We need a low-cost round robot vacuum cleaner for people in small homes with hard floors, who want sand, crumbs and hair gone every day without pushing a machine. They start it with one button or steer it from a phone. It must clean under low furniture and along skirting boards, wipe up fine dust that suction leaves, back away from what it touches in front, and never drive off a stair. The owner empties it from above, without tools.

We make small household appliances. We run toolrooms, presses, die casting, plastic moulding, extrusion, painting, printing, coil winding, board assembly and packing lines. Regional suppliers deliver turned parts, springs, rubber, textiles, motors, cells and fasteners. Assembly is by hand, so parts that can only go in one way, and few kinds of fastener, matter to us.

| Target or limit | Value |
|---|---|
| Yearly volume | 100,000 |
| Passes under furniture | 80 mm clear |
| Passes between chair legs | 380 mm clear, over all that stands out |
| Mass | at most 1.3 kg |
| Cleaned path | at least 270 mm |
| Travel speed | at least 0.15 m/s |
| Suction, inlet shut | 800 Pa |
| Dust capacity | 200 ml |
| Rated power, running time | 3 W, 90 min |
| Charging | within 4 h, from our 5 V, 1 A USB lead with 3.5 x 1.35 mm barrel plug |
| Force on an obstacle before it is felt | at most 2 N |
| Leaned on at one side | 150 N without damage |
| Safety | IEC 60335-2-2, IEC 62133-2 |
| Factory cost | at most US$16 |

The designer's answer:

**What the floor and the furniture ask**

At the 1.3 kg limit the robot weighs 13 N. I allow a tenth of that for rolling and cloth drag: 1.3 N. Touching an obstacle adds up to 2 N for a moment. The hard case is a person leaning on one side, which puts 150 N on one wheel. Energy is 3 W x 1.5 h = 4.5 Wh.

**Steering and standing**

1. *Two driven wheels and a caster.* One self-turning drive unit would save a motor, but it can't hold a course from a phone or back away on purpose. The wheels stand 236 mm apart, 20 mm behind the middle. The caster swivels 132 mm ahead of them.

2. *No suspension.* Three points always touch a flat floor. Sprung wheels could use the 10 mm left under the 80 mm limit, but would add a pivot and spring on each side for carpets nobody asked for. The cost limit decides.

3. *Worm drive.* With its gears beside it, a wheel motor lying crosswise would reach into the channel that takes the leads past the bin. So it lies lengthwise, and a worm turns the corner and gives 30:1 in one mesh.
   - Ratio: 30 x 42/12 = 105. At 6,800 rpm the 60 mm wheel turns at 65 rpm, or 0.20 m/s.
   - Torque: 0.7 mN m x 105 x 0.42 efficiency = 31 mN m per wheel. Drag asks 1.3 N x 30 mm / 2 = 20 mN m.
   - Tipping: both wheels stalled give 0.24 N m. The weight gives 11.4 N x 25 mm = 0.29 N m against lifting the caster, so the cell lies forward.
   - Axle: 150 N x 13.1 mm / 91 mm³ = 22 MPa in 10 mm acetal. A wheel forced up about 1 mm meets its guard, and the shell backs that.

**Getting dirt to the mouth**

4. *Two side brushes, 66 mm in radius, at x = ±86.* They sweep 2 x (86 + 66) = 304 mm and leave 40 mm in the middle. A soft V-shaped scraper about 75 mm wide covers that and leads dirt to a 22 x 7.5 mm throat. Two 12-to-66 stages give 30:1 and 120 rpm.

5. *No driven roller.* The 3 W allow 3 W / 3.7 V = 0.81 A. Wheels take 0.20, brushes 0.12 and electronics 0.14, which leaves the fan 0.35, or 0.29 when the cloth drags. Unslowed, even a 56 mm impeller would take 0.47 A, and the robot 0.93 A x 3.7 V = 3.4 W. So the controller reads the whole draw at a shunt, and slows the fan to hold it to 0.81 A. One more motor at 0.1 A would have to take that from the fan.

6. *A 60 mm open impeller.* At an estimated 11,700 rpm with the inlet shut, its tips run at 36.7 m/s; half of 1.2 x 36.7² is about 810 Pa. The fan then takes about 0.29 A, so the controller needn't slow it. A 56 mm impeller would turn at 12,000 rpm, but reach only 35 m/s and 740 Pa. The scroll's two half circles stand 2 mm off the axis, which leaves 3 mm round the impeller; 3 mm off, they would leave 1. At work, with the fan slowed, I expect 1.0 l/s, or about 6 m/s in the throat, and less when the cloth drags. Sand of 1 mm may ask 7, so the throat has to narrow or the fan to move more air, and pick-up has to be tested.

**Fitting bin, fan and cell into 70 mm**

7. *A stepped bin that lifts out.* Its deep part stands over the throat, its shallow part over the fan. The stack behind is tight: the fan motor's terminals end 0.9 mm above the deck, the fan's cover at z = 44.5, the bin's cover at 65.7, the lid at 70. A bin drawn out backward would have to pass the fan's duct. The deep part holds about 120 x 46 x 35 mm = 193 ml, less 9 for the chimney; the shelf round the filter adds about 36.

8. *One 18650 cell, 3.7 V, 1.5 Ah.* It stores 5.5 Wh; the 0.81 A above takes 4.5 Wh in 90 min. Two in series would halve the currents, but add a cell and balancing. It is protected, fused at 3 A and shut behind a screwed hatch.

**Feeling walls and stairs**

9. *A floating half-ring bumper.* It slides 4 mm on two sleeves, and shelves in its ends run in slots. Two sprung levers push it forward. Each spring gives 0.23 N/mm x 4.5 mm = 1.0 N at 17 mm from the pivot, so 0.5 N at the nose, 36 mm out. Together that is 1.0 N at rest and 1.4 N at full travel. Light gates read the levers and add no force.

10. *Three floor sensors.* The front one looks down 33 mm ahead of the trailing roller's contact, which leaves 0.17 s at 0.2 m/s. The side ones stand outside the wheels, 30 mm ahead of the axle.

**Boards and leads**

11. The main board lies across the front, with the button's switch on it. Twelve leads with 38 wires plug into its rear edge, and four of the leads run back in channels beside the bin well. None crosses a moving joint. The cell has its own kind of plug, which fits no other socket.

**Making it**

At 100,000 a year nearly every plastic piece is injection moulded.

- Chassis, shell, bumper: ABS, with walls of only 1.8 mm, which serve the mass limit. Chassis and shell each need one slide, for the openings in the flat rear.
- Lid and button cap: ABS, painted.
- Bin and cover: clear ABS, to show the dust.
- Gears: acetal always meshes with PA6. The worm wheel's teeth are straight, so a two-part mould makes them.
- Wheel case, bumper lever and hinge keeper each serve left and right.
- Tyres and scraper: TPE. Seals, filter and wiping cloth: die cut.
- Caster stem: cold headed steel.
- Bought: brushed motors, cell, connectors, sensors, pins, bristles and screws. One 2.6 x 8 mm tapping screw does 63 joints.

**Putting it together and opening it again**

1. Build the wheel, brush, fan and caster units aside; grease gears and caster stem.
2. Fit scraper, floor sensors, caster and charge board to the chassis.
3. Screw in wheel units, guards, brush units and fan.
4. Add bumper gates, levers and main board; plug in the leads.
5. Fit button, bin and lid to the shell; close it with six screws from below.
6. Slide on the bumper, then fit cell, hatch, cloth and brushes.

The brushes pull off by hand. Two screws free the cell, two the bumper, and six more open the body.

**Check against the brief**

| Target | Verdict |
|---|---|
| 100,000 a year | Met by process choice |
| 80 mm gap | Met: 70 mm |
| 380 mm gap | Met: body 320 mm, 340 over bristles |
| 1.3 kg | Met on estimate: 1.16 kg without the leads; to be weighed |
| 270 mm path | Met in width: 304 mm; pick-up near its edges to be tested |
| 0.15 m/s | Met by calculation: 0.20 |
| 800 Pa | Not shown: about 810 on estimate, only 1% over; to be measured, and impeller or motor changed if it falls short |
| 200 ml | Met narrowly by calculation: about 220, filled level to the chimney's top |
| 3 W | Met by the controller's limit, cloth included: 0.81 A x 3.7 V = 3.0 W; pick-up with the slowed fan to be tested |
| 90 min | To be tested: by calculation 1.5 Ah / 0.81 A = 111 min, cloth included |
| 4 h charge | To be tested: 1.5 Ah / 0.6 A = 2.5 h, plus the tail |
| 2 N | Head-on, the springs give 1.0 to 1.4 N; friction and glancing touches at the sides to be tested |
| 150 N | Axle 22 MPa; case feet and chassis to be tested |
| Safety, stairs | Missed for stairs behind it, as two floor sensors are lacking; the rest, with IEC 60335-2-2 and IEC 62133-2, to be tested |
| US$16 | Not costed; parts, labour and tools to be priced before release; served by fixed wheels, one cell, brushed motors, shared parts and one main screw |
| Skirting boards | Missed by 8 mm: alongside, bristles reach 152 mm out, the body 160; the brushes must reach further |
| Fine dust | Open: the cloth wipes 150 mm of the 304; it must widen or lanes overlap |
| Parts go in one way | Missed: either brush unit fits both sides, and plugs of floor sensors and bumper gates fit each other's sockets, as do those of fan and brushes, and of the two wheel units; all need keys |
| Emptied from above | Met: lid, bin and its cover open by hand |
| Phone | Open: the radio isn't in the model yet |

Weak spots, all still open:

- The brush hubs hang 4.2 mm above the floor, so a taller door strip stops the robot. The buyer has to say whether that will do.
- Nothing watches for stairs behind it. The controller is to let it back only over floor it has just crossed, also when it is steered from a phone. But slipping wheels mislead the controller's count, and a turn on the spot swings one wheel backward. So the need is missed: two more floor sensors must look down behind the wheels. Their places, a way for their leads, as the right channel is full, and a wider main board, as its rear edge is full, have to be worked out.
- The scraper's edge should run just clear once the robot settles. If it drags, the fan has to slow further, so the edge must then be shortened.
- The margin against lifting the caster is small, and rests on an estimated centre of mass. That has to be measured, and the wheels' stall current limited if it lies further back.

The model that follows still has only three floor sensors. The two behind the wheels must be added before release.

design.py (build123d, millimetres) builds the pieces and their assembly, and ends with product, the parts list, where each made piece names the folder of its shop programs. Its other words: bodies: what moves as one, the first standing still; joins: how the copies of a body hold; joints: a tree, each at 0 in the pose drawn; stops: copies that meet at the end of a range; couples: gears, screws, belts and cables; followers: pushed along until they touch; rolls: how it runs on the floor; springs: their two ends; cables: drawn only; order: each copy with the way it comes from, and how far; show: about six seconds of the product at work; along: threaded on before the wire is fixed; limbs: a latch, tab or flap that bends as part of its piece; yearly: how many are made in a year; spec: the ratings, loads, sizes and flows of such a product; drives: what moves each axis; tools: tool points with their payload. Part 1 of 4:

FILE: design.py
"""Round robot vacuum cleaner: two driven wheels, a caster, two side brushes, a fan and a sensing bumper. Forward is +y."""

import functools
import math

from build123d import *


# Mouldings and screws
WALL, THIN, RIB = 1.8, 1.5, 1.1  # walls of the large and the small mouldings, and ribs
DRAFT, FINE = 1, 0.6  # draft of walls, and of ribs, bosses and bores
PLAY = 0.2  # between moulded faces that slide
SCREW_D, SCREW_L = 2.6, 8  # one tapping screw throughout
PILOT, CLEAR, BOSS, EAR = 2.1, 2.9, 5.5, 7.6  # pilot hole, clearance hole, boss and ear for it
FOOT_T = 2.6  # ears that carry a load; it leaves the screw two diameters of grip
CUP_D, CUP, LEAD_IN = 8.6, 1.5, 0.3  # rings that drop over a boss and so locate a unit: diameter, depth; chamfer of bores and shafts
PIN_D, PIN_PRESS, PIN_RUN = 2, 1.95, 2.15  # steel pins and motor shafts; bores that grip and that run on them
MODULE, BACKLASH, SHIFT = 0.5, 0.06, 0.3  # worms and brush gears; thinning of each tooth; profile shift of pinions
BOARD = 1.6

# Body
TOP, RIM_R, BODY_R = 70, 160, 154  # height, radius over bumper and rear rim, radius behind the bumper
FLAT_Y = -155  # the flattened rear
BUMPER_END, RIM_END = -2, -11  # the notch between bumper and rear rim
RIM_INNER = 150  # the raised band round the top
RIM_TOP, RIM_SLOPE, RIM_ROUND = 65, 12, 6  # its height, slope and edge
CROWN_R = 4000  # field and lid lie on one shallow sphere
FIELD = (137, 247, 105)  # raised top field: half width, side radius, corner radius
FIELD_EDGE, FIELD_SLOPE = 1.2, 12
SHOULDER = ((134, 66), (153.5, 60))  # the slope between field and rim: radius, and height
FLOOR, SEAM, BILGE = 8, 26, 14  # underside, joint of chassis and shell, radius of the lower edge
DECK = FLOOR + WALL
RIM_POSTS, RIM_POST_TOP = ((95.5, 103), (121, -72), (62, -121)), 54  # right side
POST_BORE = 7  # hollow posts
FRONT_RIBS, REAR_RIBS = (22, 40, 64, 84), (-12, -24, -36, -48, -60, -72)  # ribs that centre the shell, degrees from +x
VENTS, VENT_PITCH, VENT_W, VENT_Z = 9, 5.5, 2.6, (31, 46)  # exhaust slots in the flat
PAD_AT, PAD, PAD_SEAT = (52, -60), (30, 30, 2.5), FLOOR + 0.5  # hook pads for the mop cloth
MOP = (150, 44, 10, 6)  # length, width, corner, thickness: it fills the height from the pads to the floor
GUIDE_X, GUIDE_Y, GUIDE_TOP = (65, 79), (-92, -36, -6, 32), 24  # guides of the leads

# Lid and bin well
LID_Y, LID, LID_GAP = -20, (93, 188, 66), 0.9  # centre; half width, side radius, corner radius; gap all round
FINGER, FINGER_Y = (35, 25, 8), -115.5  # finger recess: width, length, corner radius; centre
FINGER_Z, FINGER_SLOPE = 60, 22  # its floor and sides
RECESS_Z, LID_LIP, LID_RIB_Z, LID_RIB_PITCH = 64, 3.5, 65.8, 44  # floor under the lid; lip set back; ribs
HINGE_Y, HINGE_Z, HINGE_PIN, LID_OPEN = 84, 65, 4, 100
ARM_X, ARM_W, ARM_T, ARM_R, ARM_PIN_L = 12, 16, 3.2, 14.2, 4  # swan-neck arms: inner face, width, thickness, inner radius, pin
ARM_SLOT_Y, ARM_SLOT_Z = 51, 67.3  # their slots: rear end, and the roof that stops the open lid
KEEPER_X, KEEPER_SCREW_X, KEEPER_PEG_X, KEEPER_W, KEEPER_T = 30.3, 38, 47, 14, 2.4  # hinge keepers
UNDER_BOSS_Z = 59.8  # end of the bosses under the shell
CATCH_Y, CATCH_W, CATCH_Z, CATCH_BITE, STRIKE_SLOPE = -99.5, 14, 53, 0.7, 6  # the lid's catch: strike edge, width, height, depth, ramp
CATCH_FLANK = 32  # from the way the lid lifts: it frees at about 4 N, over the seals' 1 N and under the 5.7 N that lift the robot's tail
BARB_Z = CATCH_Z - 0.05 - CATCH_BITE / math.tan(math.radians(CATCH_FLANK))
BIN_W, BIN_FRONT, BIN_STEP, BIN_REAR, BIN_CORNER, BIN_GAP = 124, 42, -8, -90, 10, 0.6
BIN_MID, BIN_FLANGE = (BIN_FRONT + BIN_REAR) / 2, 1.5  # hooks and ribs are symmetric about it, so the cover fits either way round; the rim's flange
BIN_FOOT, BIN_SHELF, BIN_RIM, COVER_Z = 20, 46.5, 62.8, 64.2  # under the deep part, under the shallow part, rim, under the cover
COVER_SEAL_T = 2  # soft foam, drawn free; the hooks squeeze it to 1.4
CHIMNEY_TOP = 56.5  # the chimney keeps the air fast up to here, and the dust from falling back
LATCH_X, LATCH_Z, LATCH_W, LATCH_BITE, LATCH_FLANK = 65, 56, 8, 0.6, 40  # where the cover's hooks catch on the bin's ribs; flank from level
FILTER, FILTER_Z, FILTER_T, CLOTH_T = (104, 54, 7), 55, 1.2, 1  # frame: length, width, corner; its seat, a weir against the dust; thicknesses
FILTER_SPIGOT, FILTER_EAR, FILTER_BAR = (3.6, 3.5), (14, 16, 3), 1.4  # spigot's set-back and depth; grip; bars under the cloth
FILTER_SEAL = 3  # soft foam band round the spigot, square in section and drawn free; the seat squeezes it to 2.1
SCOOP, SCOOP_Z = (50, 30, 12), 52  # room for a 17 mm finger beside the bin's tabs

# Button
BUTTON_Y, BUTTON, BUTTON_BAND = 103, (37, 30, 11), 1.7  # centre; surround's width, length, corner radius; dark band
SURROUND_TOP, CAP_TOP = 69.2, 69.5
BUTTON_FLOAT = 0.4  # the cap rides on the switch, with this much room past each end of the switch's stroke
BUTTON_PAD, CARRIER_T = (5, 2), 2.4  # rubber under the stem, which gives until the cap lands on the carrier; the carrier's base
BUTTON_SEAT, BUTTON_FLANGE, BUTTON_TRAVEL, CARRIER_SCREW_X = 65.6, 1.2, 0.3, 25.5

# Bumper
BUMPER_TRAVEL, BUMPER_ROCK, BUMPER_FOOT = 4, 1, 10.3
TAB_X, TAB_W, TAB_Y, CHANNEL_Z = 40, 14, 129, 13  # slotted tabs, their screws and the roof of their channels
SHELF_X, SHELF_Y, SHELF_T = 147, (2, 59), 2  # shelves in the bumper's ends, which stay in their slots when it rocks onto the shell: inner edge, tip and root, thickness at the root
RAIL_ANGLE, RAIL_W = 9.6, 60  # the slots in the chassis's rim that they run in, roofed by the shell
SLEEVE_D, SLEEVE_L, SLEEVE_FLANGE = 8, 2.6, (12, 1.1)
LEVER_AT, LEVER_Z, LEVER_T, NOSE_R = (60, 122), 23, 2.2, 3  # right lever
LEVER_HUB, WASHER_HEAD = 11, (8, 0.6)  # its hub, and the washer on its screw's head
TAIL_R, TAIL_ANGLE, VANE = 27, -25, (1.2, 4.8)  # the vane's radius, its gate's bearing from straight behind, its section
NOTCH_ANGLE, NOTCH_W, NOTCH_Z = 51.5, 22, 20  # where the nose leaves the chassis
SPRING_X, SPRING_D, SPRING_WIRE, SPRING_L, SPRING_FREE = 17, 5, 0.4, 16, 20.5  # from the pivot
GATE_BOARD_Z = 16.6

# Wheel units; the case's origin is on the axle, in the plane of the worm
AXLE_Y, WHEEL_R, WHEEL_W, TRACK, TYRE_T = -20, 30, 16, 236, 4  # 25 behind the centre of mass, so that full torque can't lift the caster
TREADS, TREAD_DEPTH, SPOKES = 24, 1.4, 8
STRETCH, TYRE_STRETCH = 0.03, 0.01  # felt washers and tyres are made that much under their seats
CASE_X, CASE_HALF, CASE_FRONT, CASE_DEPTH = 93, 12, 18.2, 19.9
WORM_TEETH, WORM_D, WORM_FACE = 30, 6, 4
AXLE_MODULE, PINION_TEETH, AXLE_TEETH, AXLE_GEAR_Z = 0.7, 12, 42, (2.6, 8.3)  # last stage, and its faces: 41 MPa when a tyre is forced round with 28 N
LAY_Y = -AXLE_MODULE * (PINION_TEETH + AXLE_TEETH) / 2
WORM_Z = -(MODULE * WORM_TEETH + WORM_D) / 2
WORM_MID, WORM_L, LAY_PIN_L, GEAR_HALF = 9.5, 10, 22, 9  # worm's middle from the motor; room for the gears each side
MOTOR_Y = LAY_Y - WORM_MID
WHEEL_MOTOR, WHEEL_SHAFT = (20.1, 15.1, 25), (13, 10)  # 130 can: diameter, flats, length; shaft in front and behind
MOTOR_BOSS, MOTOR_BELL, TERMINAL_X = (6.1, 1.6), (10, 2.3), 0.33  # bearing bosses in front and behind; terminals, as a share of the can's diameter
ENCODER_Y, ENCODER_R, ENCODER_FINS, CASE_REAR = MOTOR_Y - 33.5, 8, 4, MOTOR_Y - 40  # the fins reach past the gate's beam
ENCODER_WINDOW = (9, 4)  # in the case's floor, under the fins
JOURNAL, AXLE_BORE, BUSH_D, BUSH_L, STUB_FLATS, STUB_END = 10, 5.6, 13, 3.2, 8, 27
CASE_SCREWS = ((0, CASE_FRONT + 2.4), (14.5, MOTOR_Y - 19), (-14.5, MOTOR_Y - 19))
CASE_FEET = ((8.5, CASE_FRONT + 4.3), (-8.5, CASE_FRONT + 4.3), (0, CASE_REAR - 4.3))
FOOT_SLOT = 0.4  # the rear foot is slotted this far each way, for the scatter of the two mouldings' lengths
WHEEL_IN = TRACK / 2 - CASE_X - WHEEL_W / 2
WELL, WELL_TOP, GUARD_SCREW = (20, 65, 3), 23, 39.5  # wheel opening, its collar, the guard's screws from the axle
GUARD_T, GUARD_GAP = 1.2, 1.2  # the guard's wall; a wheel that is forced up this far meets guard and shell, which take the load off its axle

# Brush units; the case's origin is on the brush's axis, and the motor lies toward +x
BRUSH_AT, BRUSH_R = (86, 74.5), 66  # where the tufts' lines meet
TUFT_AIM, TUFT_STEP, TUFT_TIP, STRANDS = 52.5, 26, 12.5, 7  # middle tuft from +x, between tufts, width at the tip
FANS = 3  # fans of three tufts on a hub
HUB_R, HUB_Z, HUB_TOP = 18, (4.2, 8.6), 13.2
TUFT_D, TUFT_HOLE, TUFT_Z, TUFT_DEPTH = 2.4, 2.3, 5.9, 6
TUFT_DROOP, TUFT_LIE = 9, 6.2  # slope of the hole, and of the bristles, which the floor bends up by 2.4
POST, POST_CATCH, POST_BARB, BRUSH_JOURNAL = 5, 6.4, 0.4, 8  # square post
DOME_D, DOME_Z, NOSE_D, NOSE_Z = 43, 15, 12, 14.5  # the hub's recess, and the case's nose in it
BRUSH_TEETH, BRUSH_TURN = (12, 66), -32  # each of two stages; bearing of the right motor
BRUSH_PITCH = MODULE * sum(BRUSH_TEETH) / 2
BRUSH_CASE, BRUSH_CASE_TOP = (34, 19.5), 29.5  # between the ends' centres, their radius
OUTPUT_Z, CLUSTER_Z, BRUSH_PIN = (19.4, 22.9), (23.9, 26.4), (18, 14)  # faces of the large wheels; foot and length of the pin
BRUSH_SCREWS, BRUSH_FEET = ((-22, 0), (56, 0)), ((20, 23.5), (20, -23.5))
BRUSH_PROP_X = 46  # rib under the motor's end, against the push that clicks the brush on
CAN_D, CAN_BOSS, CAN_SCREWS, CAN_SHAFT = 24.4, (6, 1.2), 17, 8  # round motors: M2 holes 17 apart
CAN_SCREW_L, CAN_THREAD = 3, 2  # their screws enter by 1.5, and stay clear of the armature
BRUSH_MOTOR_L, FAN_MOTOR_L = 12.3, 18

# Fan; the scroll is laid out with its duct toward -y and then turned
FAN_Y, FAN_Z, SCROLL_TOP, SCROLL_TURN = -58, 31.2, 43, -18
IMPELLER_R, IMPELLER_T, BLADES, INLET_D = 30, 2, 11, 32
CAMBER = ((14, 0), (20.5, 25), (29.2, 46.5))  # a blade's middle line: radius, degrees
GRILLE, GRILLE_BAR = (2.5, 6.2, 11.1), 1.2  # the inlet's hub and rings, which leave slots of 3.7
SCROLL_R, SCROLL_STEP, DUCT_W, DUCT_END = 37, 2, 23, -151.5  # two half circles, stepped about the axis; they leave 3 round the impeller
SCROLL_SCREWS, SCROLL_FEET = ((38.5, 21.5), (-33, 26), (-29, -25.5), (37, -38)), ((45, -8), (-41.5, -2), (-4, -39.5))
SEAL_T, SEAL_W = 3, 4  # soft foam, drawn free; the bin squeezes it to 2

# Suction slot and scraper
SLOT, SLOT_Y, SLOT_TOP = (22, 7.5, 3), 6, 18  # the throat: 7 m/s would lift 1 mm sand, crumbs and rice; at 3 W there are about 6
LIP_T, LIP_HALF, LIP_FLANGE = 1.2, 37, 3.2  # the scraper skims the floor, and its wings at 45 degrees gather what the brushes bring
LIP_Z = 0.8
FLAP_Z, FLAP_AHEAD = 4, 7.5  # a soft flap ahead of the throat holds the air down on the floor, at 7 m/s
CLAMP_SCREWS, CLAMP_Z = ((-29, 5), (0, 21), (29, 5)), 16

# Caster
CASTER_Y, TRAIL, ROLLER = 112, 6, (18, 14)
CASTER_WELL, CASTER_ROOF, SOCKET_TOP = 38, 26, 35
FORK_D, FORK_Z, STEM_D, STEM_HEAD = 34, 20.5, 4, (7, 1.3)
CHEEK_T, CASTER_PIN_L, CASTER_PIN_END = 3.2, 20, -9.5  # the pin stops on the floor of the far cheek's hole
CLIP_GROOVE, CLIP_T = 3.2, 0.6  # DIN 6799

# Cell, boards and sensors
CELL, CELL_Y, CELL_Z = (18.4, 68), 60, 20  # protected 18650, ahead of the bin, where it weighs on the caster
PLUG_BAY, PLUG_BAY_TOP = (-34.9, 17, CELL_Y, CELL_Y + 19.5), 27.5  # pocket beside it for its plug: from x to x, from y to y
CELL_PLUG, CELL_LEAD_X, CELL_LEAD_HOLE = (-3, CELL_Y + 15.5), -29.2, (10.4, 7, 0.5)  # where plug and socket meet; where their lead rises through the roof
HATCH, HATCH_Y, HATCH_SCREW_X, HATCH_SEAT, CELL_PAD = (100, 34, 4), CELL_Y + 4.5, 44, 11.9, (50, 10, 1.5, 2)
MAIN_Z, MAIN_HALF, MAIN_REAR, MAIN_R, MAIN_POSTS = 40.5, 71, 84, 142, ((38, 89), (24.5, 127))
MAIN_PEGS = ((66, 108),)
SOCKETS = {"left drop": (-65, 3), "left brush": (-56.3, 2), "left bumper": (-47.6, 3), "left wheel": (-27.3, 5), "front drop": (-16.1, 3),
           "fan": (6.1, 2), "charge": (15.2, 4), "right wheel": (27.3, 5), "right bumper": (47.6, 3), "right brush": (56.3, 2), "right drop": (65, 3)}  # x and ways
PH_PITCH, PH_PIN_Y, PH_DEPTH, PH_HIGH = 2, 6.25, 7.6, 4.8  # JST PH side entry: pins from the mouth
POWER_X, FIT_PITCH, FIT_PIN_Y, FIT_PEG_Y = -4.5, 3, 8.92, 4.6  # the cell's socket, a Molex Micro-Fit 3.0: pins and peg from the mouth
FIT_HEADER, FIT_INLINE, FIT_PLUG, FIT_HOLES = (12.65, 9.9, 4.4), (9.85, 16.9, 4.4), (9.85, 7, 4.4), (1.02, 3)  # housings; holes for pins and peg
SENSOR_BOARD, SENSOR_HOLES = (36, 12, 2), 14.5  # drop sensors and light gates
DROP_WIRES, GATE_WIRES, CHARGE_WIRES = (-9.8, 0), (-6, 0), (0, 0)  # where the leads are soldered
GATE, GATE_SLOT, GATE_LEADS = (4.2, 6.4, 5.4), 3, (2.5, 5)  # ITR20403
REFLEX, REFLEX_LEADS, REFLEX_EYE = (10.2, 5.8, 7), (5.5, 2.54), 2.6  # TCRT5000
REFLEX_CLIPS, REFLEX_HOLES = ((0, -1.9), (0, 1.9)), (1, 2.5)  # its clips; holes for leads and clips
DROP_R, DROP_ANGLES, DROP_Z = 139.5, (176, 90, 4), 17.7
WINDOW, WINDOW_Z, WINDOW_SEAT, WINDOW_EYE = (13.6, 9, 2), 9.2, 16.4, 3.6  # the sensors' hoods, with an open hole for each eye
CHARGE_BOARD, CHARGE_Y, CHARGE_Z, CHARGE_HOLES = (60, 14, 2), -145.6, 15.4, 25.5
JACK_AT, JACK_HOLE, JACK_SLOT = (12, 3.6), 8.5, (2, 0.8)  # barrel socket on that board, hole for its plug, slots for its terminals
SWITCH_AT, SWITCH_HOLES = (-12, -4.2), (0.9, 1.5)  # master switch on that board, holes for its pins and legs
LAMPS_AT, LAMP_SLOT = (1.7, -5.4), (6, 2, 0.8)  # the charging lamps on that board, and their slot in the flat
BOARD_HOLE, PH_HOLE, WIRE_HOLE = 2.8, 0.75, 0.7
WIRE_D, POWER_WIRE_D = 1, 1.5  # 26 AWG, and 20 AWG from the cell

# Tactile switch 6 x 6 x 9.5
TACT_SWITCH_W = 6  # body, both ways
TACT_SWITCH_H = 9.5  # height of the button's top over the board
TACT_SWITCH_HB = 3.5  # height of the body over the board
TACT_SWITCH_BUTTON = 3.5  # button diameter
TACT_SWITCH_RIM = 9.5  # height of the button's round part; below H if a square head for a cap stands on it
TACT_SWITCH_SQ = 0.0  # side of the square head, 0 if none
TACT_SWITCH_PX = 8  # terminals apart along x, middle of hole or pad
TACT_SWITCH_PY = 4.5  # terminals apart along y
TACT_SWITCH_LEG = 0.7  # terminal width
TACT_SWITCH_PIN = 0  # terminal length below the board's top, 0 for surface mount
TACT_SWITCH_SPAN = 9  # width over the terminals

# Slide switch 8.6 x 4.4
SLIDE_SWITCH_L = 8.6  # body length along the travel
SLIDE_SWITCH_W = 4.4  # body width
SLIDE_SWITCH_H = 4.5  # body height, along the lever
SLIDE_SWITCH_TURN = 90  # 0: lever up from the board, 90: lever level with the board
SLIDE_SWITCH_MID = 2.2  # height of the body's middle above the board
SLIDE_SWITCH_LEVER = 3  # how far the lever stands out
SLIDE_SWITCH_LEVER_X = 2  # lever size along the travel
SLIDE_SWITCH_LEVER_Y = 1.5  # lever size across
SLIDE_SWITCH_TRAVEL = 2  # travel from one position to the next
SLIDE_SWITCH_WAYS = 2  # positions
SLIDE_SWITCH_PINS = [[-2, 0], [0, 0], [2, 0]]  # pins' places on the board, x and y
SLIDE_SWITCH_PEGS = [-4.1, 4.1]  # x of the frame's solder legs, if it has them
SLIDE_SWITCH_PIN = 0.6  # pin width

# Barrel socket 3.5 x 1.35
DC_SOCKET_PIN = 1.3  # centre pin
DC_SOCKET_MOUTH = 3.9  # opening for the plug
DC_SOCKET_WIDE = 6.4  # body width
DC_SOCKET_HIGH = 6.5  # height of the front block
DC_SOCKET_BLOCK = 2.5  # length of the front block
DC_SOCKET_LEN = 11.5  # body length
DC_SOCKET_FRONT = 10.8  # from the origin to the front face
DC_SOCKET_AXIS = 3.6  # the plug's axis above the board
DC_SOCKET_DEEP = 8.5  # depth that the plug enters
DC_SOCKET_SLEEVE = 5  # from the origin forward to the sleeve's terminal
DC_SOCKET_SIDE = [3.3, 2.5]  # the switch's terminal: sideways, forward
DC_SOCKET_TAB = [1.6, 0.3, 3]  # terminals: width, thickness, length below the board

SIDES = {"left": -1, "right": 1}
LOW = (Align.CENTER, Align.CENTER, Align.MIN)


def both(points):
    """Places on the right side, with their twins on the left."""
    return [(side * x, y) for x, y in points for side in SIDES.values()]


def polar(r, angle):
    return r * math.cos(math.radians(angle)), r * math.sin(math.radians(angle))


def lean(height, draft=DRAFT):
    return height * math.tan(math.radians(draft))


def crown(x, y):
    """Height of the top face."""
    return TOP - CROWN_R + math.sqrt(CROWN_R**2 - x * x - y * y)


def under_crown(depth):
    return Pos(0, 0, TOP - CROWN_R) * Rot(0, 90, 0) * Solid.make_sphere(CROWN_R - depth)


def oblong(width, length, corner=0, at=(0, 0), grow=0):
    with BuildSketch() as outline:
        with Locations(at):
            if corner and corner + grow > 0.2:
                RectangleRounded(width + 2 * grow, length + 2 * grow, corner + grow)
            else:
                Rectangle(width + 2 * grow, length + 2 * grow)
    return outline.sketch


def between(x0, x1, y0, y1, corner=0, grow=0):
    return oblong(abs(x1 - x0), abs(y1 - y0), corner, ((x0 + x1) / 2, (y0 + y1) / 2), grow)


def link(start, end, width):
    """A bar with round ends."""
    with BuildSketch() as outline:
        SlotCenterPoint(((start[0] + end[0]) / 2, (start[1] + end[1]) / 2), end, width)
    return outline.sketch


def cushion(half, side, corner, grow=0, at=(0, 0)):
    """A square with bowed sides and round corners."""
    with BuildSketch() as outline:
        Circle(2 * half)
        for angle in range(0, 360, 90):
            with Locations(Rot(0, 0, angle) * Pos(half - side, 0) * Rot(0, 0, 180)):
                Circle(side + grow, mode=Mode.INTERSECT)
        fillet(outline.vertices(), corner + grow)
    return Pos(*at) * outline.sketch


def polygon(points, inset=0):
    """Corners (u, v) or (u, v, radius), anticlockwise. Sides move in by inset, but for one that lies on u = 0."""
    corners = []
    for before, here, after in zip(points[-1:] + points[:-1], points, points[1:] + points[:1]):
        a, b = ((Vector(q[:2]) - Vector(p[:2])).normalized() for p, q in ((before, here), (here, after)))
        da, db = (0 if p[0] == q[0] == 0 else inset for p, q in ((before, here), (here, after)))
        turn = a.X * b.Y - a.Y * b.X
        radius = here[2] - math.copysign(inset, turn) if len(here) > 2 else 0
        corners.append((Vector(here[:2]) + (b * da - a * db) / turn, radius))
    with BuildSketch() as outline:
        Polygon(*[at for at, _ in corners], align=None)
        for at, radius in corners:
            if radius > 0.2:
                fillet(outline.vertices().sort_by_distance(at)[0], radius)
    return outline.sketch


def turned(points, inset=0):
    """A solid of revolution about z from corners (r, z)."""
    return Solid.revolve((Plane.XZ * polygon(points, inset)).face(), 360, Axis.Z)


def prism(outline, z0, z1, draft=DRAFT):
    """The outline at z0, drawn up or down to z1 and narrowing by the draft."""
    face = outline.face()
    way = face.normal_at() * abs(z1 - z0)
    solid = Solid.extrude_taper(face, way, draft) if draft else Solid.extrude(face, way)
    return Pos(0, 0, z0) * (solid if solid.center().Z * (z1 - z0) > 0 else solid.mirror(Plane.XY))


def peg(at, d, z0, z1, draft=FINE):
    """A round pin or hole of diameter d at z0, narrowing toward z1."""
    plane = Plane((at[0], at[1], z0), x_dir=(0.6, 0.8, 0), z_dir=(0, 0, z1 - z0))
    if not draft:
        return Solid.make_cylinder(d / 2, abs(z1 - z0), plane)
    return Solid.make_cone(d / 2, d / 2 - lean(abs(z1 - z0), draft), abs(z1 - z0), plane)


def boss(at, root, end, d=BOSS):
    """A boss of diameter d at its free end."""
    return peg(at, d, end, root, -FINE)


def pilot(at, mouth, floor):
    return peg(at, PILOT, mouth, floor, 0.5)


def bore(at, d, mouth, floor):
    """A straight hole with a lead-in at its mouth."""
    return peg(at, d, mouth, floor, 0) + peg(at, d + 2 * LEAD_IN, mouth, mouth + math.copysign(LEAD_IN, floor - mouth), 45)


def cup(at, seat):
    """A ring under a foot; its sloping bore centres it on a boss."""
    return peg(at, CUP_D, seat, seat - CUP) - peg(at, BOSS + PLAY, seat, seat - CUP, -12)


def rod(d, start, end):
    way = Vector(end) - Vector(start)
    return Solid.make_cylinder(d / 2, way.length, Plane(start, z_dir=way))


def teeth(count, shift=0, half_step=False, module=MODULE):
    """Involute teeth, 20 degrees; one stands on +x, or a gap does. Shifted teeth are cut deep: their contact ratio is 1.4 with all bearing play taken up."""
    pitch, pressure = module * count / 2, math.radians(20)
    base, tip, root = pitch * math.cos(pressure), pitch + module * (1 + max(shift, 0)), pitch - module * (1.25 - min(shift, 0))
    involute = lambda angle: math.tan(angle) - angle
    thick = (module * (math.pi / 2 + 2 * shift * math.tan(pressure)) - BACKLASH) / (2 * pitch) + involute(pressure)
    half = lambda r: math.degrees(thick - involute(math.acos(min(base / r, 1))))
    start, step = max(base, root), 360 / count
    radii = (start, (start + tip) / 2, tip)
    with BuildSketch() as outline:
        with BuildLine():
            for k in range(count):
                mid = (k + half_step / 2) * step
                for way in (-1, 1):
                    ThreePointArc(*[polar(r, mid + way * half(r)) for r in radii])
                    if start > root:
                        Line(polar(root, mid + way * half(start)), polar(start, mid + way * half(start)))
                ThreePointArc(polar(tip, mid - half(tip)), polar(tip, mid), polar(tip, mid + half(tip)))
                ThreePointArc(polar(root, mid + half(start)), polar(root, mid + step / 2), polar(root, mid + step - half(start)))
        make_face()
    return outline.sketch


def hollow(r0, r1, z0, z1):
    """A ring-shaped pocket from its mouth at z0 to its floor at z1."""
    return peg((0, 0), 2 * r1, z0, z1, 3) - peg((0, 0), 2 * r0, z0, z1, -3)


def spots(place, points):
    """Where points of a unit lie in the body's plan."""
    return [tuple((place * Pos(*at)).position)[:2] for at in points]


def wheel_place(side):
    return Pos(side * CASE_X, AXLE_Y, WHEEL_R)


def brush_place(side):
    return Pos(side * BRUSH_AT[0], BRUSH_AT[1]) * Rot(0, 0, 90 + side * (BRUSH_TURN - 90))


def gate_place(side):
    """A bumper's light gate; its +x points to the lever's tail."""
    x, y = polar(TAIL_R, TAIL_ANGLE - 90)
    return Pos(side * (LEVER_AT[0] + x), LEVER_AT[1] + y) * Rot(0, 0, 90 + side * (TAIL_ANGLE - 90))


def drop_place(angle):
    return Pos(*polar(DROP_R, angle)) * Rot(0, 0, angle - 90)


FAN_PLACE, CHARGE_PLACE = Pos(0, FAN_Y), Pos(0, CHARGE_Y, CHARGE_Z)
SENSOR_SCREW, SENSOR_PEG = (SENSOR_HOLES, 0), (-SENSOR_HOLES, 0)
CHARGE_SCREWS = both([(CHARGE_HOLES, 2.5)])
GUARD_SCREWS = [(0, GUARD_SCREW), (0, -GUARD_SCREW)]
SPRING_SEAT = LEVER_AT[1] - NOSE_R - SPRING_L
LEVER_SEAT, LEVER_POST = LEVER_Z - LEVER_T / 2 - PLAY, LEVER_Z + LEVER_T / 2 + PLAY
GUARD_TOP = 2 * WHEEL_R + GUARD_GAP + GUARD_T


# ---- Top shell, lid, button and bumper


def rear_part(inset, far):
    """Bounds the rear half, from the notch to the flat; it narrows from the seam toward the height far."""
    past = math.copysign(1, SEAM - far)
    return prism(between(-2 * RIM_R, 2 * RIM_R, FLAT_Y, RIM_END, grow=lean(1) - inset), SEAM + past, far)


@functools.cache
def shell_form(inset):
    """The top shell's outside, or a face that far within it."""
    foot, (knee, edge) = SEAM - 5, SHOULDER
    rim_edge = RIM_TOP - lean(RIM_R - RIM_INNER, RIM_SLOPE)
    with BuildPart() as form:
        add(prism(cushion(*FIELD, lean(crown(FIELD[0], 0) - RECESS_Z + 5, FIELD_SLOPE) - inset), RECESS_Z - 5, TOP + 1, FIELD_SLOPE))
        add(under_crown(inset), mode=Mode.INTERSECT)
        if not inset:
            fillet(form.faces().sort_by(Axis.Z)[-1].edges(), FIELD_EDGE)
        add(turned([(0, foot), (BODY_R + lean(5), foot), (BODY_R - lean(edge[1] - SEAM), edge[1], 4), knee, (0, knee[1])], inset))
        rim = [(0, foot), (RIM_R + lean(5), foot), (RIM_R - lean(rim_edge - SEAM), rim_edge, RIM_ROUND), (RIM_INNER, RIM_TOP, 0.8), (RIM_INNER - 1, edge[1] - 2), (0, edge[1] - 2)]
        add(turned(rim, inset) & rear_part(inset, TOP))
        if not inset:
            split(bisect_by=Plane.XY.offset(SEAM))
    return form.part


def bin_outline(rear, grow):
    return between(-BIN_W / 2, BIN_W / 2, rear, BIN_FRONT, BIN_CORNER, grow)


def bin_form(grow, foot=BIN_FOOT, top=BIN_RIM):
    """The dust bin's outside, grown: a shallow tray over the fan and a deep part over the slot."""
    more = grow + lean(top - BIN_RIM)
    with BuildPart() as form:
        add(prism(bin_outline(BIN_REAR, more), top, BIN_SHELF - grow))
        add(prism(bin_outline(BIN_STEP, more), top, foot))
    return form.part


def dimple(size, at, floor, slope, grow):
    """A recess for a finger, with a rounded floor."""
    with BuildPart() as form:
        add(prism(oblong(*size, at, grow + lean(3, slope)), TOP + 1, floor - grow, slope))
        fillet(form.faces().sort_by(Axis.Z)[0].edges(), 3 + grow)
    return form.part


def shell_pockets(grow):
    """What is sunk into the top: the lid's recess, the bin well and the finger recesses."""
    recess = prism(cushion(*LID, LID_GAP + grow + lean(2, 3), (0, LID_Y)), TOP + 1, RECESS_Z - grow, 3)
    with BuildPart() as well:
        add(prism(bin_outline(BIN_REAR, BIN_GAP + grow + lean(TOP + 1 - BIN_RIM)), TOP + 1, BIN_SHELF - grow))
        add(prism(bin_outline(BIN_STEP, BIN_GAP + grow + lean(TOP + 1 - BIN_RIM)), TOP + 1, SEAM - 1))
        add(prism(bin_outline(BIN_REAR, BIN_FLANGE + BIN_GAP + grow + lean(TOP + 1 - BIN_RIM)), TOP + 1, BIN_RIM - THIN - 0.3 - grow))
    scoops = [dimple(SCOOP, at, SCOOP_Z, 10, grow) for at in both([(BIN_W / 2, BIN_MID)])]
    return [recess, well.part, dimple(FINGER, (0, FINGER_Y), FINGER_Z, FINGER_SLOPE, grow), *scoops]


def arm_slots():
    reach = ARM_X + ARM_W + ARM_PIN_L
    return [prism(between(side * ARM_X, side * reach, ARM_SLOT_Y, HINGE_Y - 8, 1, 0.6), RECESS_Z - 3, ARM_SLOT_Z, 3) for side in SIDES.values()]


def catch_slot():
    """It narrows downward: its rear side is the ramp that bends the catch as the lid comes down."""
    top = RECESS_Z + 0.5
    return prism(between(-CATCH_W / 2 - 1, CATCH_W / 2 + 1, CATCH_Y, CATCH_Y + 3, grow=lean(top - CATCH_Z, STRIKE_SLOPE)), top, CATCH_Z, STRIKE_SLOPE)


def vent_slots():
    with BuildSketch() as slots:
        with GridLocations(VENT_PITCH, 0, VENTS, 1):
            SlotOverall(VENT_Z[1] - VENT_Z[0], VENT_W, rotation=90)
    return [Pos(0, FLAT_Y + 4, sum(VENT_Z) / 2) * Rot(90, 0, 0) * prism(slot, 0, 6, 0) for slot in slots.faces()]


def make_top_shell():
    roof = lambda at, depth=WALL / 2: crown(*at) - depth
    rim_bosses = both(RIM_POSTS)
    short_bosses = both([(KEEPER_SCREW_X, HINGE_Y), (CARRIER_SCREW_X, BUTTON_Y)])
    with BuildPart() as room:
        add(shell_form(WALL))
        add(shell_pockets(WALL), mode=Mode.SUBTRACT)
    with BuildPart() as shell:
        add(shell_form(0))
        add(room.part, mode=Mode.SUBTRACT)
        add(shell_pockets(0), mode=Mode.SUBTRACT)
        add([boss(at, roof(at), RIM_POST_TOP) for at in rim_bosses])
        add([boss(at, roof(at), UNDER_BOSS_Z) for at in short_bosses])
        add([boss(at, roof(at), UNDER_BOSS_Z - KEEPER_T, SCREW_D) for at in both([(KEEPER_PEG_X, HINGE_Y)])])  # pegs that square the keepers
        add([prism(between(side * KEEPER_SCREW_X, side * (KEEPER_PEG_X + 3), HINGE_Y - 0.65, HINGE_Y + 0.65), roof((KEEPER_PEG_X, HINGE_Y)), UNDER_BOSS_Z, FINE)
             for side in SIDES.values()])  # ribs that their heels bear on
        add([prism(oblong(*size, 0, at), roof(at), GUARD_TOP + 0.3, FINE) for at in both([(TRACK / 2, AXLE_Y)]) for size in ((WELL[0], RIB), (RIB, WELL[0]))])  # back the wheel guards
        add(prism(oblong(*BUTTON, (0, BUTTON_Y), THIN), roof((0, BUTTON_Y + BUTTON[1] / 2)), BUTTON_SEAT))  # seat of the surround
        strike = between(-CATCH_W / 2, CATCH_W / 2, CATCH_Y - THIN, CATCH_Y + 0.3, grow=lean(RECESS_Z - 1 - CATCH_Z, STRIKE_SLOPE))
        add(prism(strike, RECESS_Z - 1, CATCH_Z, STRIKE_SLOPE))
        add([*arm_slots(), catch_slot()], mode=Mode.SUBTRACT)
        add(prism(oblong(*BUTTON, (0, BUTTON_Y), 0.15), BUTTON_SEAT, TOP, FINE), mode=Mode.SUBTRACT)
        add(peg((0, FAN_Y), INLET_D + 2 * SEAL_W + 4, SCROLL_TOP, BIN_SHELF + 1, 0), mode=Mode.SUBTRACT)
        add([pilot(at, RIM_POST_TOP, roof(at, WALL + 0.2)) for at in rim_bosses], mode=Mode.SUBTRACT)
        add([pilot(at, UNDER_BOSS_Z, roof(at, WALL - 0.1)) for at in short_bosses], mode=Mode.SUBTRACT)
        add(vent_slots(), mode=Mode.SUBTRACT)
    return shell.part


def lid_arm():
    """The right swan-neck arm. Its leg meets the roof of the slot when the lid is fully open; the pair bears the 1.2 N m that tips the robot."""
    half, side = LID[:2]
    edge = LID_Y + half - side + math.sqrt((side + LID_GAP) ** 2 - ARM_X**2)
    leg = 180 + LID_OPEN - math.degrees(math.asin((ARM_SLOT_Z - HINGE_Z - ARM_T / 2) / (HINGE_Y - edge)))
    outer, root = ARM_R + ARM_T, crown(ARM_X, edge) - WALL / 2 - HINGE_Z
    with BuildSketch() as outline:
        Circle(outer)
        Polygon((-outer - 0.3, -1), (0, -1), (0, root), (-outer - 0.3 - lean(root + 1), root), align=None)
        Circle(ARM_R, mode=Mode.SUBTRACT)
        Polygon((0, 0), (0, root), (-2 * outer, root), (-2 * outer, -2 * outer), polar(2 * outer, leg), align=None, mode=Mode.INTERSECT)
        add(link((0, 0), polar(ARM_R + ARM_T / 2, leg), ARM_T))
    with BuildPart() as arm:
        add(Plane.YZ * prism(outline.sketch, ARM_X, ARM_X + ARM_W, FINE))
        add(prism(between(ARM_X, ARM_X + ARM_W, -2 * outer, outer), root, -outer - 1, FINE), mode=Mode.INTERSECT)
        add([Plane.YZ * peg((0, 0), HINGE_PIN, ARM_X + ARM_W, ARM_X, -0.5), rod(HINGE_PIN, (ARM_X + ARM_W, 0, 0), (ARM_X + ARM_W + ARM_PIN_L, 0, 0))])
        chamfer(arm.faces().sort_by(Axis.X)[-1].edges(), 0.4)
        add([prism(between(x - 0.6, x + 0.6, BIN_FRONT + 4 - HINGE_Y, 1 - outer), root, RECESS_Z + 0.3 - HINGE_Z, FINE) for x in (ARM_X + 2, ARM_X + ARM_W - 2)])  # gussets
    return Pos(0, HINGE_Y, HINGE_Z) * arm.part


def arm_relief():
    """Under the lid's front edge, so that the slide that forms the right arm's hollow draws out."""
    behind = HINGE_Y - ARM_R - ARM_T / 2
    return Plane.YZ * prism(between(behind, 2 * HINGE_Y, 0, crown(ARM_X, behind) - WALL + 0.02), ARM_X, RIM_R, -FINE)


def make_lid():
    at, face = (0, LID_Y), CATCH_Y + 0.4
    with BuildPart() as ribs:
        add(prism(cushion(*LID, -LID_LIP, at), TOP, LID_RIB_Z, FINE))
        with BuildSketch(Plane.XY.offset(RECESS_Z), mode=Mode.PRIVATE) as cells:
            with Locations(at), GridLocations(LID_RIB_PITCH, LID_RIB_PITCH, 5, 5):
                Rectangle(LID_RIB_PITCH - RIB, LID_RIB_PITCH - RIB)
        extrude(cells.sketch, TOP, mode=Mode.SUBTRACT)
        add(prism(cushion(*LID, 0.2 - LID_LIP, at), TOP, RECESS_Z) - prism(cushion(*LID, -LID_LIP - RIB + 0.1, at), RECESS_Z, TOP))  # lip
        add(under_crown(WALL / 2), mode=Mode.INTERSECT)
    with BuildPart() as lid:
        add(prism(cushion(*LID, 0, at), TOP - 4, TOP + 1))
        add(under_crown(0), mode=Mode.INTERSECT)
        fillet(lid.faces().sort_by(Axis.Z)[-1].edges(), 0.8)
        add([under_crown(WALL), relief := arm_relief(), relief.mirror(Plane.YZ)], mode=Mode.SUBTRACT)
        add(ribs.part)
        add([arm := lid_arm(), arm.mirror(Plane.YZ)])
        add(prism(between(-CATCH_W / 2, CATCH_W / 2, face, face + 1.35), crown(0, face) - WALL / 2, BARB_Z - 3, FINE))
        add(prism(between(0.4 - CATCH_W / 2, CATCH_W / 2 - 0.4, CATCH_Y - CATCH_BITE - 0.1, face + 0.5), crown(0, face) - WALL / 2, RECESS_Z, FINE))  # its root, over the barb
        tip, back = CATCH_Y - CATCH_BITE, face + 0.5
        barb = [(back, BARB_Z + lean(back - tip, 90 - CATCH_FLANK)), (tip, BARB_Z), (tip, BARB_Z - 0.4), (back, BARB_Z - 3)]
        extrude(Plane.YZ * polygon(barb), CATCH_W / 2 - 0.5, both=True)  # both its flanks slope, so that the lid pulls open
    return lid.part


def make_hinge_keeper():
    """Right side; turned half round it serves the left."""
    foot, top = UNDER_BOSS_Z - KEEPER_T, crown(KEEPER_X + 2, HINGE_Y + 4) - WALL - 0.1
    with BuildPart() as keeper:
        add(prism(between(KEEPER_X - 1.9, KEEPER_PEG_X + 3.5, -KEEPER_W / 2, KEEPER_W / 2, 1.5), foot, UNDER_BOSS_Z))
        add(prism(oblong(3.4, HINGE_PIN + 5, 1, (KEEPER_X, 0)), UNDER_BOSS_Z, top))
        add(Pos(KEEPER_X, 0) * Rot(0, 0, 90) * Rot(90, 0, 0) * prism(link((0, HINGE_Z), (0, TOP), HINGE_PIN + 0.3), -3, 3, 0), mode=Mode.SUBTRACT)
        with Locations((KEEPER_SCREW_X, 0, foot), (KEEPER_PEG_X, 0, foot)):
            Cylinder(CLEAR / 2, KEEPER_T, align=LOW, mode=Mode.SUBTRACT)
    return keeper.part


def make_button_surround():
    foot = BUTTON_SEAT - BUTTON_FLANGE
    with BuildPart() as surround:
        add(prism(oblong(*BUTTON), BUTTON_SEAT, SURROUND_TOP, FINE))
        fillet(surround.faces().sort_by(Axis.Z)[-1].edges(), 0.4)
        add(prism(oblong(*BUTTON, grow=2), foot, BUTTON_SEAT))
        add(prism(oblong(*BUTTON, grow=PLAY - BUTTON_BAND), foot, TOP, FINE), mode=Mode.SUBTRACT)
    return surround.part


def make_button_cap():
    flange = BUTTON_SEAT - BUTTON_FLANGE - BUTTON_FLOAT
    foot, tip = flange - BUTTON_FLANGE, MAIN_Z + BOARD + TACT_SWITCH_H + BUTTON_PAD[1]
    with BuildPart() as cap:
        add(prism(oblong(*BUTTON, grow=-BUTTON_BAND), flange, CAP_TOP, FINE))
        chamfer(cap.faces().sort_by(Axis.Z)[-1].edges(), 0.6)
        add(prism(oblong(*BUTTON, grow=-0.4), foot, flange))
        add(prism(oblong(*BUTTON, grow=-BUTTON_BAND - 1.3), foot, CAP_TOP - THIN), mode=Mode.SUBTRACT)
        add([prism(oblong(*size), CAP_TOP - 1, tip, 0.5) for size in ((5, 1.25), (1.25, 5))])  # cross-shaped stem
    return cap.part


def make_button_pad():
    with BuildPart() as pad:
        Cylinder(BUTTON_PAD[0] / 2, BUTTON_PAD[1], align=LOW)
    return pad.part


def make_button_carrier():
    """Holds the surround up, guides and stops the cap, and leads the lamp's light to the surround."""
    foot, top = UNDER_BOSS_Z - CARRIER_T, BUTTON_SEAT - BUTTON_FLANGE
    ears = both([(CARRIER_SCREW_X, 0)])
    with BuildPart() as carrier:
        add(prism(oblong(*BUTTON, grow=1.6), foot, top))
        add(prism(link(*ears, EAR), foot, UNDER_BOSS_Z))
        add(prism(oblong(*BUTTON, grow=PLAY), top, top - BUTTON_FLANGE - BUTTON_TRAVEL - 2 * BUTTON_FLOAT), mode=Mode.SUBTRACT)
        add(prism(oblong(*BUTTON, grow=-1.1), top, UNDER_BOSS_Z), mode=Mode.SUBTRACT)
        with Locations((0, 0, foot)):
            Cylinder(2.8, CARRIER_T, align=LOW, mode=Mode.SUBTRACT)
            with Locations(*ears):
                Cylinder(CLEAR / 2, CARRIER_T, align=LOW, mode=Mode.SUBTRACT)
    return carrier.part


def bumper_form(inset):
    """The ring that the bumper is half of, filled in; its lower curl keeps the travel from the chassis all along."""
    edge = RIM_TOP - lean(RIM_R - RIM_INNER, RIM_SLOPE)
    return Rot(0, 0, -90) * turned([(0, FLOOR - WALL), (RIM_R, FLOOR - WALL, BILGE + WALL), (RIM_R, edge, RIM_ROUND), (0, edge + lean(RIM_R, RIM_SLOPE))], inset)


def tab_slots():
    return [prism(link((x, y), (x, y + BUMPER_TRAVEL), SLEEVE_D), FLOOR, CHANNEL_Z + 1, 0) + prism(oblong(SLEEVE_D + 2 * PLAY, BUMPER_TRAVEL + 4, 1.5, (x, y + BUMPER_TRAVEL / 2)), FLOOR, CHANNEL_Z + 1, 0)
            for x, y in both([(TAB_X, TAB_Y)])]


def make_bumper():
    end = TAB_Y - SLEEVE_D / 2 - 3
    with BuildPart() as tabs:
        for x in (-TAB_X, TAB_X):
            add(Pos(x, RIM_R - 4, CHANNEL_Z - SLEEVE_L / 2) * Rot(90, 0, 0) * prism(oblong(TAB_W, SLEEVE_L), 0, RIM_R - 4 - end, 0.5))
        chamfer([edge for edge in tabs.faces().sort_by(Axis.Y)[:2].edges() if edge.length < SLEEVE_L], 2.5)
        for side in SIDES.values():  # shelves, which hold the ends up and down
            section = between(side * SHELF_X, side * (RIM_R + 5), -SHELF_T / 2, SHELF_T / 2)
            add(Pos(0, SHELF_Y[1], SEAM - (SHELF_T + PLAY) / 2) * Rot(90, 0, 0) * prism(section, 0, SHELF_Y[1] - SHELF_Y[0], 0.5))
        add(bumper_form(0.3), mode=Mode.INTERSECT)
    with BuildPart() as bumper:
        add(bumper_form(0))
        add(bumper_form(WALL), mode=Mode.SUBTRACT)
        add(Rot(0, 0, -90) * turned([(0, 0), (RIM_R, 0), (RIM_R, BUMPER_FOOT), (RIM_R - 6.2, BUMPER_FOOT), (RIM_INNER + 0.5, BUMPER_FOOT + 4), (RIM_INNER + 0.5, 2 * TOP), (0, 2 * TOP)]), mode=Mode.SUBTRACT)
        split(bisect_by=Plane.XZ.offset(-BUMPER_END), keep=Keep.BOTTOM)
        add(tabs.part)
        add(tab_slots(), mode=Mode.SUBTRACT)
    return bumper.part


def make_sleeve():
    """Shoulder sleeve of the bumper's tabs; the screw's head sinks into it."""
    flange_d, flange_t = SLEEVE_FLANGE
    with BuildPart() as sleeve:
        Cylinder(SLEEVE_D / 2, SLEEVE_L, align=LOW)
        chamfer(sleeve.edges().sort_by(Axis.Z)[0], 0.3)
        add(peg((0, 0), flange_d, SLEEVE_L, SLEEVE_L + flange_t))
        add(peg((0, 0), 5.5, SLEEVE_L + flange_t, THIN), mode=Mode.SUBTRACT)
        Cylinder(CLEAR / 2, THIN, align=LOW, mode=Mode.SUBTRACT)
    return sleeve.part


def nose_reach():
    return math.sqrt((RIM_R - WALL - NOSE_R) ** 2 - LEVER_AT[1] ** 2) - LEVER_AT[0]


def make_bumper_lever():
    """Right side; it is the same above and below, and turned over serves the left."""
    tail = spots(Rot(0, 0, TAIL_ANGLE), [(10, -TAIL_R)])[0]
    with BuildPart() as lever:
        with BuildSketch():
            Circle(LEVER_HUB / 2)
            add(link((0, 0), (nose_reach(), 0), 2 * NOSE_R))
            add(link((0, 0), tail, 4.5))
        extrude(amount=LEVER_T / 2, both=True)
        for way in (-1, 1):
            add(bore((0, 0), BOSS + 0.3, way * LEVER_T / 2, 0), mode=Mode.SUBTRACT)
            add(Rot(0, 0, TAIL_ANGLE) * prism(between(1.6, 11, -TAIL_R - VANE[0] / 2, -TAIL_R + VANE[0] / 2), 0, way * VANE[1] / 2))
            add(prism(oblong(SPRING_D + 1, THIN, 0, (SPRING_X, THIN / 2 - NOSE_R)), 0, way * (SPRING_D / 2 + 0.2), 0))  # the spring's seat
        add(Pos(SPRING_X, -NOSE_R) * Rot(90, 0, 0) * peg((0, 0), SPRING_D - 1.3, 0, 3, 8))
    return lever.part


def make_bumper_spring():
    """The room that it takes as fitted; it is coiled from wire."""
    with BuildPart() as spring:
        Cylinder(SPRING_D / 2, SPRING_L, align=LOW)
        Cylinder(SPRING_D / 2 - SPRING_WIRE, SPRING_L, align=LOW, mode=Mode.SUBTRACT)
    return spring.part


# ---- Chassis


@functools.cache
def chassis_form(inset, top=SEAM + 5):
    """The chassis's outside, or a face that far within it."""
    bowl = lambda r: turned([(0, FLOOR), (r - lean(SEAM - FLOOR), FLOOR, BILGE), (r + lean(top - SEAM), top), (0, top)], inset)
    with BuildPart() as form:
        add(bowl(BODY_R))
        add(bowl(RIM_R) & rear_part(inset, 0))
        if not inset:
            split(bisect_by=Plane.XY.offset(SEAM), keep=Keep.BOTTOM)
    return form.part


def cell_bay(grow):
    with BuildPart() as bay:
        add(prism(oblong(CELL[1] + 2.4, CELL[0] + 1.6, 0, (0, CELL_Y), grow), FLOOR + grow / 2, CELL_Z + CELL[0] / 2 + grow))
        fillet(bay.faces().sort_by(Axis.Z)[-1].edges().filter_by(Axis.X), 6 + grow)
    return bay.part


def chassis_pockets(grow):
    """What is sunk into the underside, grown by that much."""
    foot = FLOOR + grow / 2
    thin = grow * THIN / WALL
    pockets = [peg(at, DOME_D + 2 * grow, foot, DOME_Z + grow, 3) for at in both([BRUSH_AT])]
    pockets += [peg((0, CASTER_Y), CASTER_WELL + 2 * grow, foot, CASTER_ROOF + grow, DRAFT)]
    pockets += [prism(oblong(*WELL, at, grow), foot, WELL_TOP) for at in both([(TRACK / 2, AXLE_Y)])]
    pockets += [peg(at, POST_BORE + 2 * thin, foot, RIM_POST_TOP - THIN + thin) for at in both(RIM_POSTS)]
    pockets += [peg(at, POST_BORE - 1.4 + 2 * thin, foot, MAIN_Z - 10 + thin) for at in both(MAIN_POSTS)]
    pockets += [cell_bay(grow), prism(between(*PLUG_BAY, 1, grow), foot, PLUG_BAY_TOP + grow), prism(oblong(*HATCH, (0, HATCH_Y), grow + PLAY), foot, FLOOR + THIN + grow)]
    pockets += [prism(oblong(HATCH[0], 10, 3, (0, CELL_Y), grow - 0.5), foot, HATCH_SEAT + grow)]
    pockets += [prism(oblong(*PAD[:2], 2, at, grow + 0.5), foot, PAD_SEAT + grow) for at in both([PAD_AT])]
    return pockets


def tab_channels(grow):
    rear = TAB_Y - SLEEVE_D / 2 - BUMPER_TRAVEL - 4
    return [prism(between(x - TAB_W / 2, x + TAB_W / 2, rear, RIM_R + 5, 1.5, grow + 0.7), FLOOR + grow / 2, CHANNEL_Z + grow) for x in (-TAB_X, TAB_X)]


def rim_notches():
    """For the levers' noses and the bumper's shelves."""
    return [Rot(0, 0, 90 + side * (angle - 90)) * prism(oblong(12, width, 0, (BODY_R, 0)), SEAM + 1, floor, 5)
            for angle, width, floor in ((NOTCH_ANGLE, NOTCH_W, NOTCH_Z), (RAIL_ANGLE, RAIL_W, SEAM - SHELF_T - PLAY)) for side in SIDES.values()]


def service_holes():
    """In the flat: for the charging plug, the charging lamps, and a fingernail at the master switch, which lies flush."""
    top, inside, outside = CHARGE_Z + BOARD, FLAT_Y + WALL + 0.4, FLAT_Y - 2
    slots = oblong(SLIDE_SWITCH_TRAVEL + 7, 5, 1.5, (SWITCH_AT[0], top + SLIDE_SWITCH_MID)), oblong(*LAMP_SLOT, (0, top + 0.5))
    return [rod(JACK_HOLE, (JACK_AT[0], inside, top + DC_SOCKET_AXIS), (JACK_AT[0], outside, top + DC_SOCKET_AXIS)), *[Rot(90, 0, 0) * prism(slot, -inside, -outside, 0) for slot in slots]]


def vee(half):
    """Where the scraper's front face lies, that far from the middle."""
    return half, SLOT_Y - SLOT[1] / 2 + half - SLOT[0] / 2

def lip_plan(grow=0, flap=True):
    """The scraper's wings, with all that lies between them up to the flap's front."""
    (x0, y0), (x1, y1), slant = vee(SLOT[0] / 2), vee(LIP_HALF), LIP_T / math.sqrt(2)
    right = [(x0 + lean(LIP_T, 22.5), y0 - LIP_T), (x1 + slant, y1 - slant), (x1, y1), vee(x0 + flap * (FLAP_AHEAD + LIP_T))]
    return polygon(right + [(-x, y) for x, y in reversed(right)], -grow)


def throat(grow=0):
    return oblong(*SLOT, (0, SLOT_Y), grow)


def chassis_bosses():
    """Screw bosses that stand on the floor: place and height."""
    bosses = [(at, CLAMP_Z) for at in CLAMP_SCREWS] + [(at, FAN_Z) for at in spots(FAN_PLACE, SCROLL_FEET)]
    bosses += [(at, CHARGE_Z) for at in spots(CHARGE_PLACE, CHARGE_SCREWS)]
    for side in SIDES.values():
        bosses += [(at, WHEEL_R - FOOT_T) for at in spots(wheel_place(side), CASE_FEET)]
        bosses += [(at, WELL_TOP) for at in spots(Pos(side * TRACK / 2, AXLE_Y), GUARD_SCREWS)]
        bosses += [(at, BRUSH_CASE_TOP - FOOT_T) for at in spots(brush_place(side), BRUSH_FEET)]
        bosses += [(at, GATE_BOARD_Z) for at in spots(gate_place(side), [SENSOR_SCREW])]
        bosses += [((side * LEVER_AT[0], LEVER_AT[1]), LEVER_POST)]
    return bosses + [(spots(drop_place(angle), [SENSOR_SCREW])[0], DROP_Z) for angle in DROP_ANGLES]


def make_chassis():
    root, inside = FLOOR + WALL / 2, chassis_form(WALL / 2, TOP)
    bosses = chassis_bosses()
    pegs = [(spots(gate_place(side), [SENSOR_PEG])[0], GATE_BOARD_Z) for side in SIDES.values()] + [(spots(drop_place(angle), [SENSOR_PEG])[0], DROP_Z) for angle in DROP_ANGLES]
    pegs += [(at, MAIN_Z) for at in both(MAIN_PEGS)]
    from_below = [(at, CHANNEL_Z) for at in both([(TAB_X, TAB_Y)])] + [(at, HATCH_SEAT) for at in both([(HATCH_SCREW_X, CELL_Y)])]
    with BuildPart() as chassis:
        add(chassis_form(0))
        add(chassis_form(WALL), mode=Mode.SUBTRACT)
        add(chassis_pockets(WALL))
        add([channel & inside for channel in tab_channels(WALL)])
        add([boss(at, root, top) & inside for at, top in bosses])
        add([boss(at, seat + 1, seat + SCREW_L) for at, seat in from_below])
        add([boss(at, MAIN_Z - 9, MAIN_Z) for at in both(MAIN_POSTS)])
        add([peg(at, BOSS + 3.1, RIM_POST_TOP - 0.5, RIM_POST_TOP + THIN) for at in both(RIM_POSTS)])  # cups for the shell's bosses
        add([boss(at, root, top, 3.6) & inside for at, top in pegs])
        add([peg(at, SCREW_D, top, top + BOARD + 0.6, 2) for at, top in pegs])
        add(boss((0, CASTER_Y), CASTER_ROOF + 1, SOCKET_TOP, STEM_D + 3.6))
        add(prism(oblong(10, THIN, 0, (0, BUTTON_Y - 2)), CASTER_ROOF + 1, MAIN_Z, FINE))  # props the board under the button
        add([brush_place(side) * prism(oblong(1.3, 14, 0, (BRUSH_PROP_X, 0)), root, DOME_Z + WALL, FINE) for side in SIDES.values()])
        tie = between(-CASE_FEET[0][0], WHEEL_IN - 2.6, CASE_FEET[0][1] - 0.65, CASE_FEET[0][1] + 0.65)
        add([wheel_place(side) * Pos(0, 0, -WHEEL_R) * prism(tie if side > 0 else tie.mirror(Plane.YZ), root, WHEEL_R - SCREW_L - 0.5, FINE) for side in SIDES.values()])  # tie the wheel units' front bosses to the wells
        add([prism(oblong(1.3, 8, 0, at), root, CHARGE_Z + BOARD, FINE) & inside for at in both([(CHARGE_BOARD[0] / 2 + PLAY + 0.65, CHARGE_Y)])])  # guide the charge board
        add([drop_place(angle) * prism(oblong(*WINDOW, grow=THIN), root, WINDOW_SEAT) & inside for angle in DROP_ANGLES])
        for x, y in both([LEVER_AT]):  # the levers' seats, and cradles for their springs
            add([prism(oblong(*size, 0, (x, y)), root, LEVER_SEAT, FINE) for size in ((LEVER_HUB, 1.3), (1.3, LEVER_HUB))])
            x += math.copysign(SPRING_X, x)
            add(prism(between(x - SPRING_D / 2, x + SPRING_D / 2, SPRING_SEAT, SPRING_SEAT + 4, 0, 1.7), root, LEVER_Z + SPRING_D / 2))
            add(prism(between(x - SPRING_D / 2 - PLAY, x + SPRING_D / 2 + PLAY, SPRING_SEAT, SPRING_SEAT + 8), LEVER_Z + SPRING_D / 2, DECK, FINE), mode=Mode.SUBTRACT)
            add(prism(between(x - 0.6, x + 0.6, SPRING_SEAT - 0.5, SPRING_SEAT + 5), root, LEVER_Z - SPRING_D / 2 - 0.1, FINE))
        for wall, angles in ((BODY_R, FRONT_RIBS), (RIM_R, REAR_RIBS)):
            turns = [Rot(0, 0, 90 + side * (angle - 90)) for angle in angles for side in SIDES.values()]
            add([turn * prism(between(wall - 6, wall, -0.65, 0.65), root, SEAM, FINE) & inside for turn in turns])
            add([turn * prism(between(wall - 5.5, wall - WALL - 0.1, -0.47, 0.47), SEAM, SEAM + 2.5, FINE) for turn in turns])
        add([prism(oblong(1.3, 6, 0, at), root, GUIDE_TOP, FINE) for at in both([(x, y) for x in GUIDE_X for y in GUIDE_Y])])
        add([prism(oblong(RIB + 0.1, GUIDE_Y[-1] - GUIDE_Y[0], 0, (x, (GUIDE_Y[0] + GUIDE_Y[-1]) / 2)), root, DECK + 3, FINE) for x, _ in both([(x, 0) for x in GUIDE_X])])
        add(chassis_pockets(0) + tab_channels(0) + rim_notches() + service_holes(), mode=Mode.SUBTRACT)
        add([pilot(at, top, max(top - 20, DECK + (1.5 if math.hypot(*at) > BODY_R - BILGE else -0.2) if top > DROP_Z else top - 7)) for at, top in bosses], mode=Mode.SUBTRACT)
        add([pilot(at, seat + SCREW_L, seat) for at, seat in from_below] + [pilot(at, MAIN_Z, MAIN_Z - 10) for at in both(MAIN_POSTS)], mode=Mode.SUBTRACT)
        add([peg(at, BOSS + 2 * PLAY + 0.3, RIM_POST_TOP + THIN, RIM_POST_TOP, 6) for at in both(RIM_POSTS)], mode=Mode.SUBTRACT)
        add([peg(at, CLEAR, RIM_POST_TOP - THIN, RIM_POST_TOP, 0) for at in both(RIM_POSTS)], mode=Mode.SUBTRACT)
        add([bore(at, NOSE_D + PLAY, DOME_Z + WALL, DOME_Z) for at in both([BRUSH_AT])], mode=Mode.SUBTRACT)
        add(bore((0, CASTER_Y), STEM_D + PLAY, CASTER_ROOF, SOCKET_TOP), mode=Mode.SUBTRACT)
        add([drop_place(angle) * prism(oblong(*WINDOW, grow=0.15), WINDOW_SEAT, FLOOR, FINE) for angle in DROP_ANGLES], mode=Mode.SUBTRACT)
        add(prism(lip_plan(0.15), FLOOR, DECK, 0), mode=Mode.SUBTRACT)
        add(prism(oblong(*CELL_LEAD_HOLE, (CELL_LEAD_X, CELL_PLUG[1])), CELL_Z, FAN_Z, 0), mode=Mode.SUBTRACT)  # passes the cell's lead with its plug
    return chassis.part


def make_battery_hatch():
    ears = both([(HATCH_SCREW_X, 0)])
    with BuildPart() as hatch:
        add(prism(oblong(*HATCH, (0, HATCH_Y - CELL_Y)), FLOOR + THIN, FLOOR))
        add([peg(at, 8.4, FLOOR + THIN, HATCH_SEAT, DRAFT) for at in ears])
        add([peg(at, 5.8, FLOOR, HATCH_SEAT - THIN, DRAFT) for at in ears], mode=Mode.SUBTRACT)
        add([peg(at, CLEAR, FLOOR, HATCH_SEAT, 0) for at in ears], mode=Mode.SUBTRACT)
    return hatch.part


def make_cell_pad():
    with BuildPart() as pad:
        with BuildSketch():
            RectangleRounded(*CELL_PAD[:3])
        extrude(amount=CELL_PAD[3])
    return pad.part


def make_scraper_lip():
    """Dirt runs along the wings into the mouth between them and the flap; the flap bends back for a large crumb."""
    (x0, y0), (x1, y1) = vee(SLOT[0] / 2 + FLAP_AHEAD), vee(SLOT[0] / 2 + FLAP_AHEAD + LIP_T)
    with BuildPart() as lip:
        add(prism(lip_plan(flap=False), DECK, LIP_Z))
        add(prism(polygon([(-x0 - LIP_T, y0), (x0 + LIP_T, y0), (x1 + LIP_T, y1), (-x1 - LIP_T, y1)]), DECK, FLAP_Z))
        with BuildSketch(Plane.XY.offset(DECK)):
            add(lip_plan(LIP_FLANGE))
            add(throat(), mode=Mode.SUBTRACT)
        extrude(amount=THIN)
    return lip.part
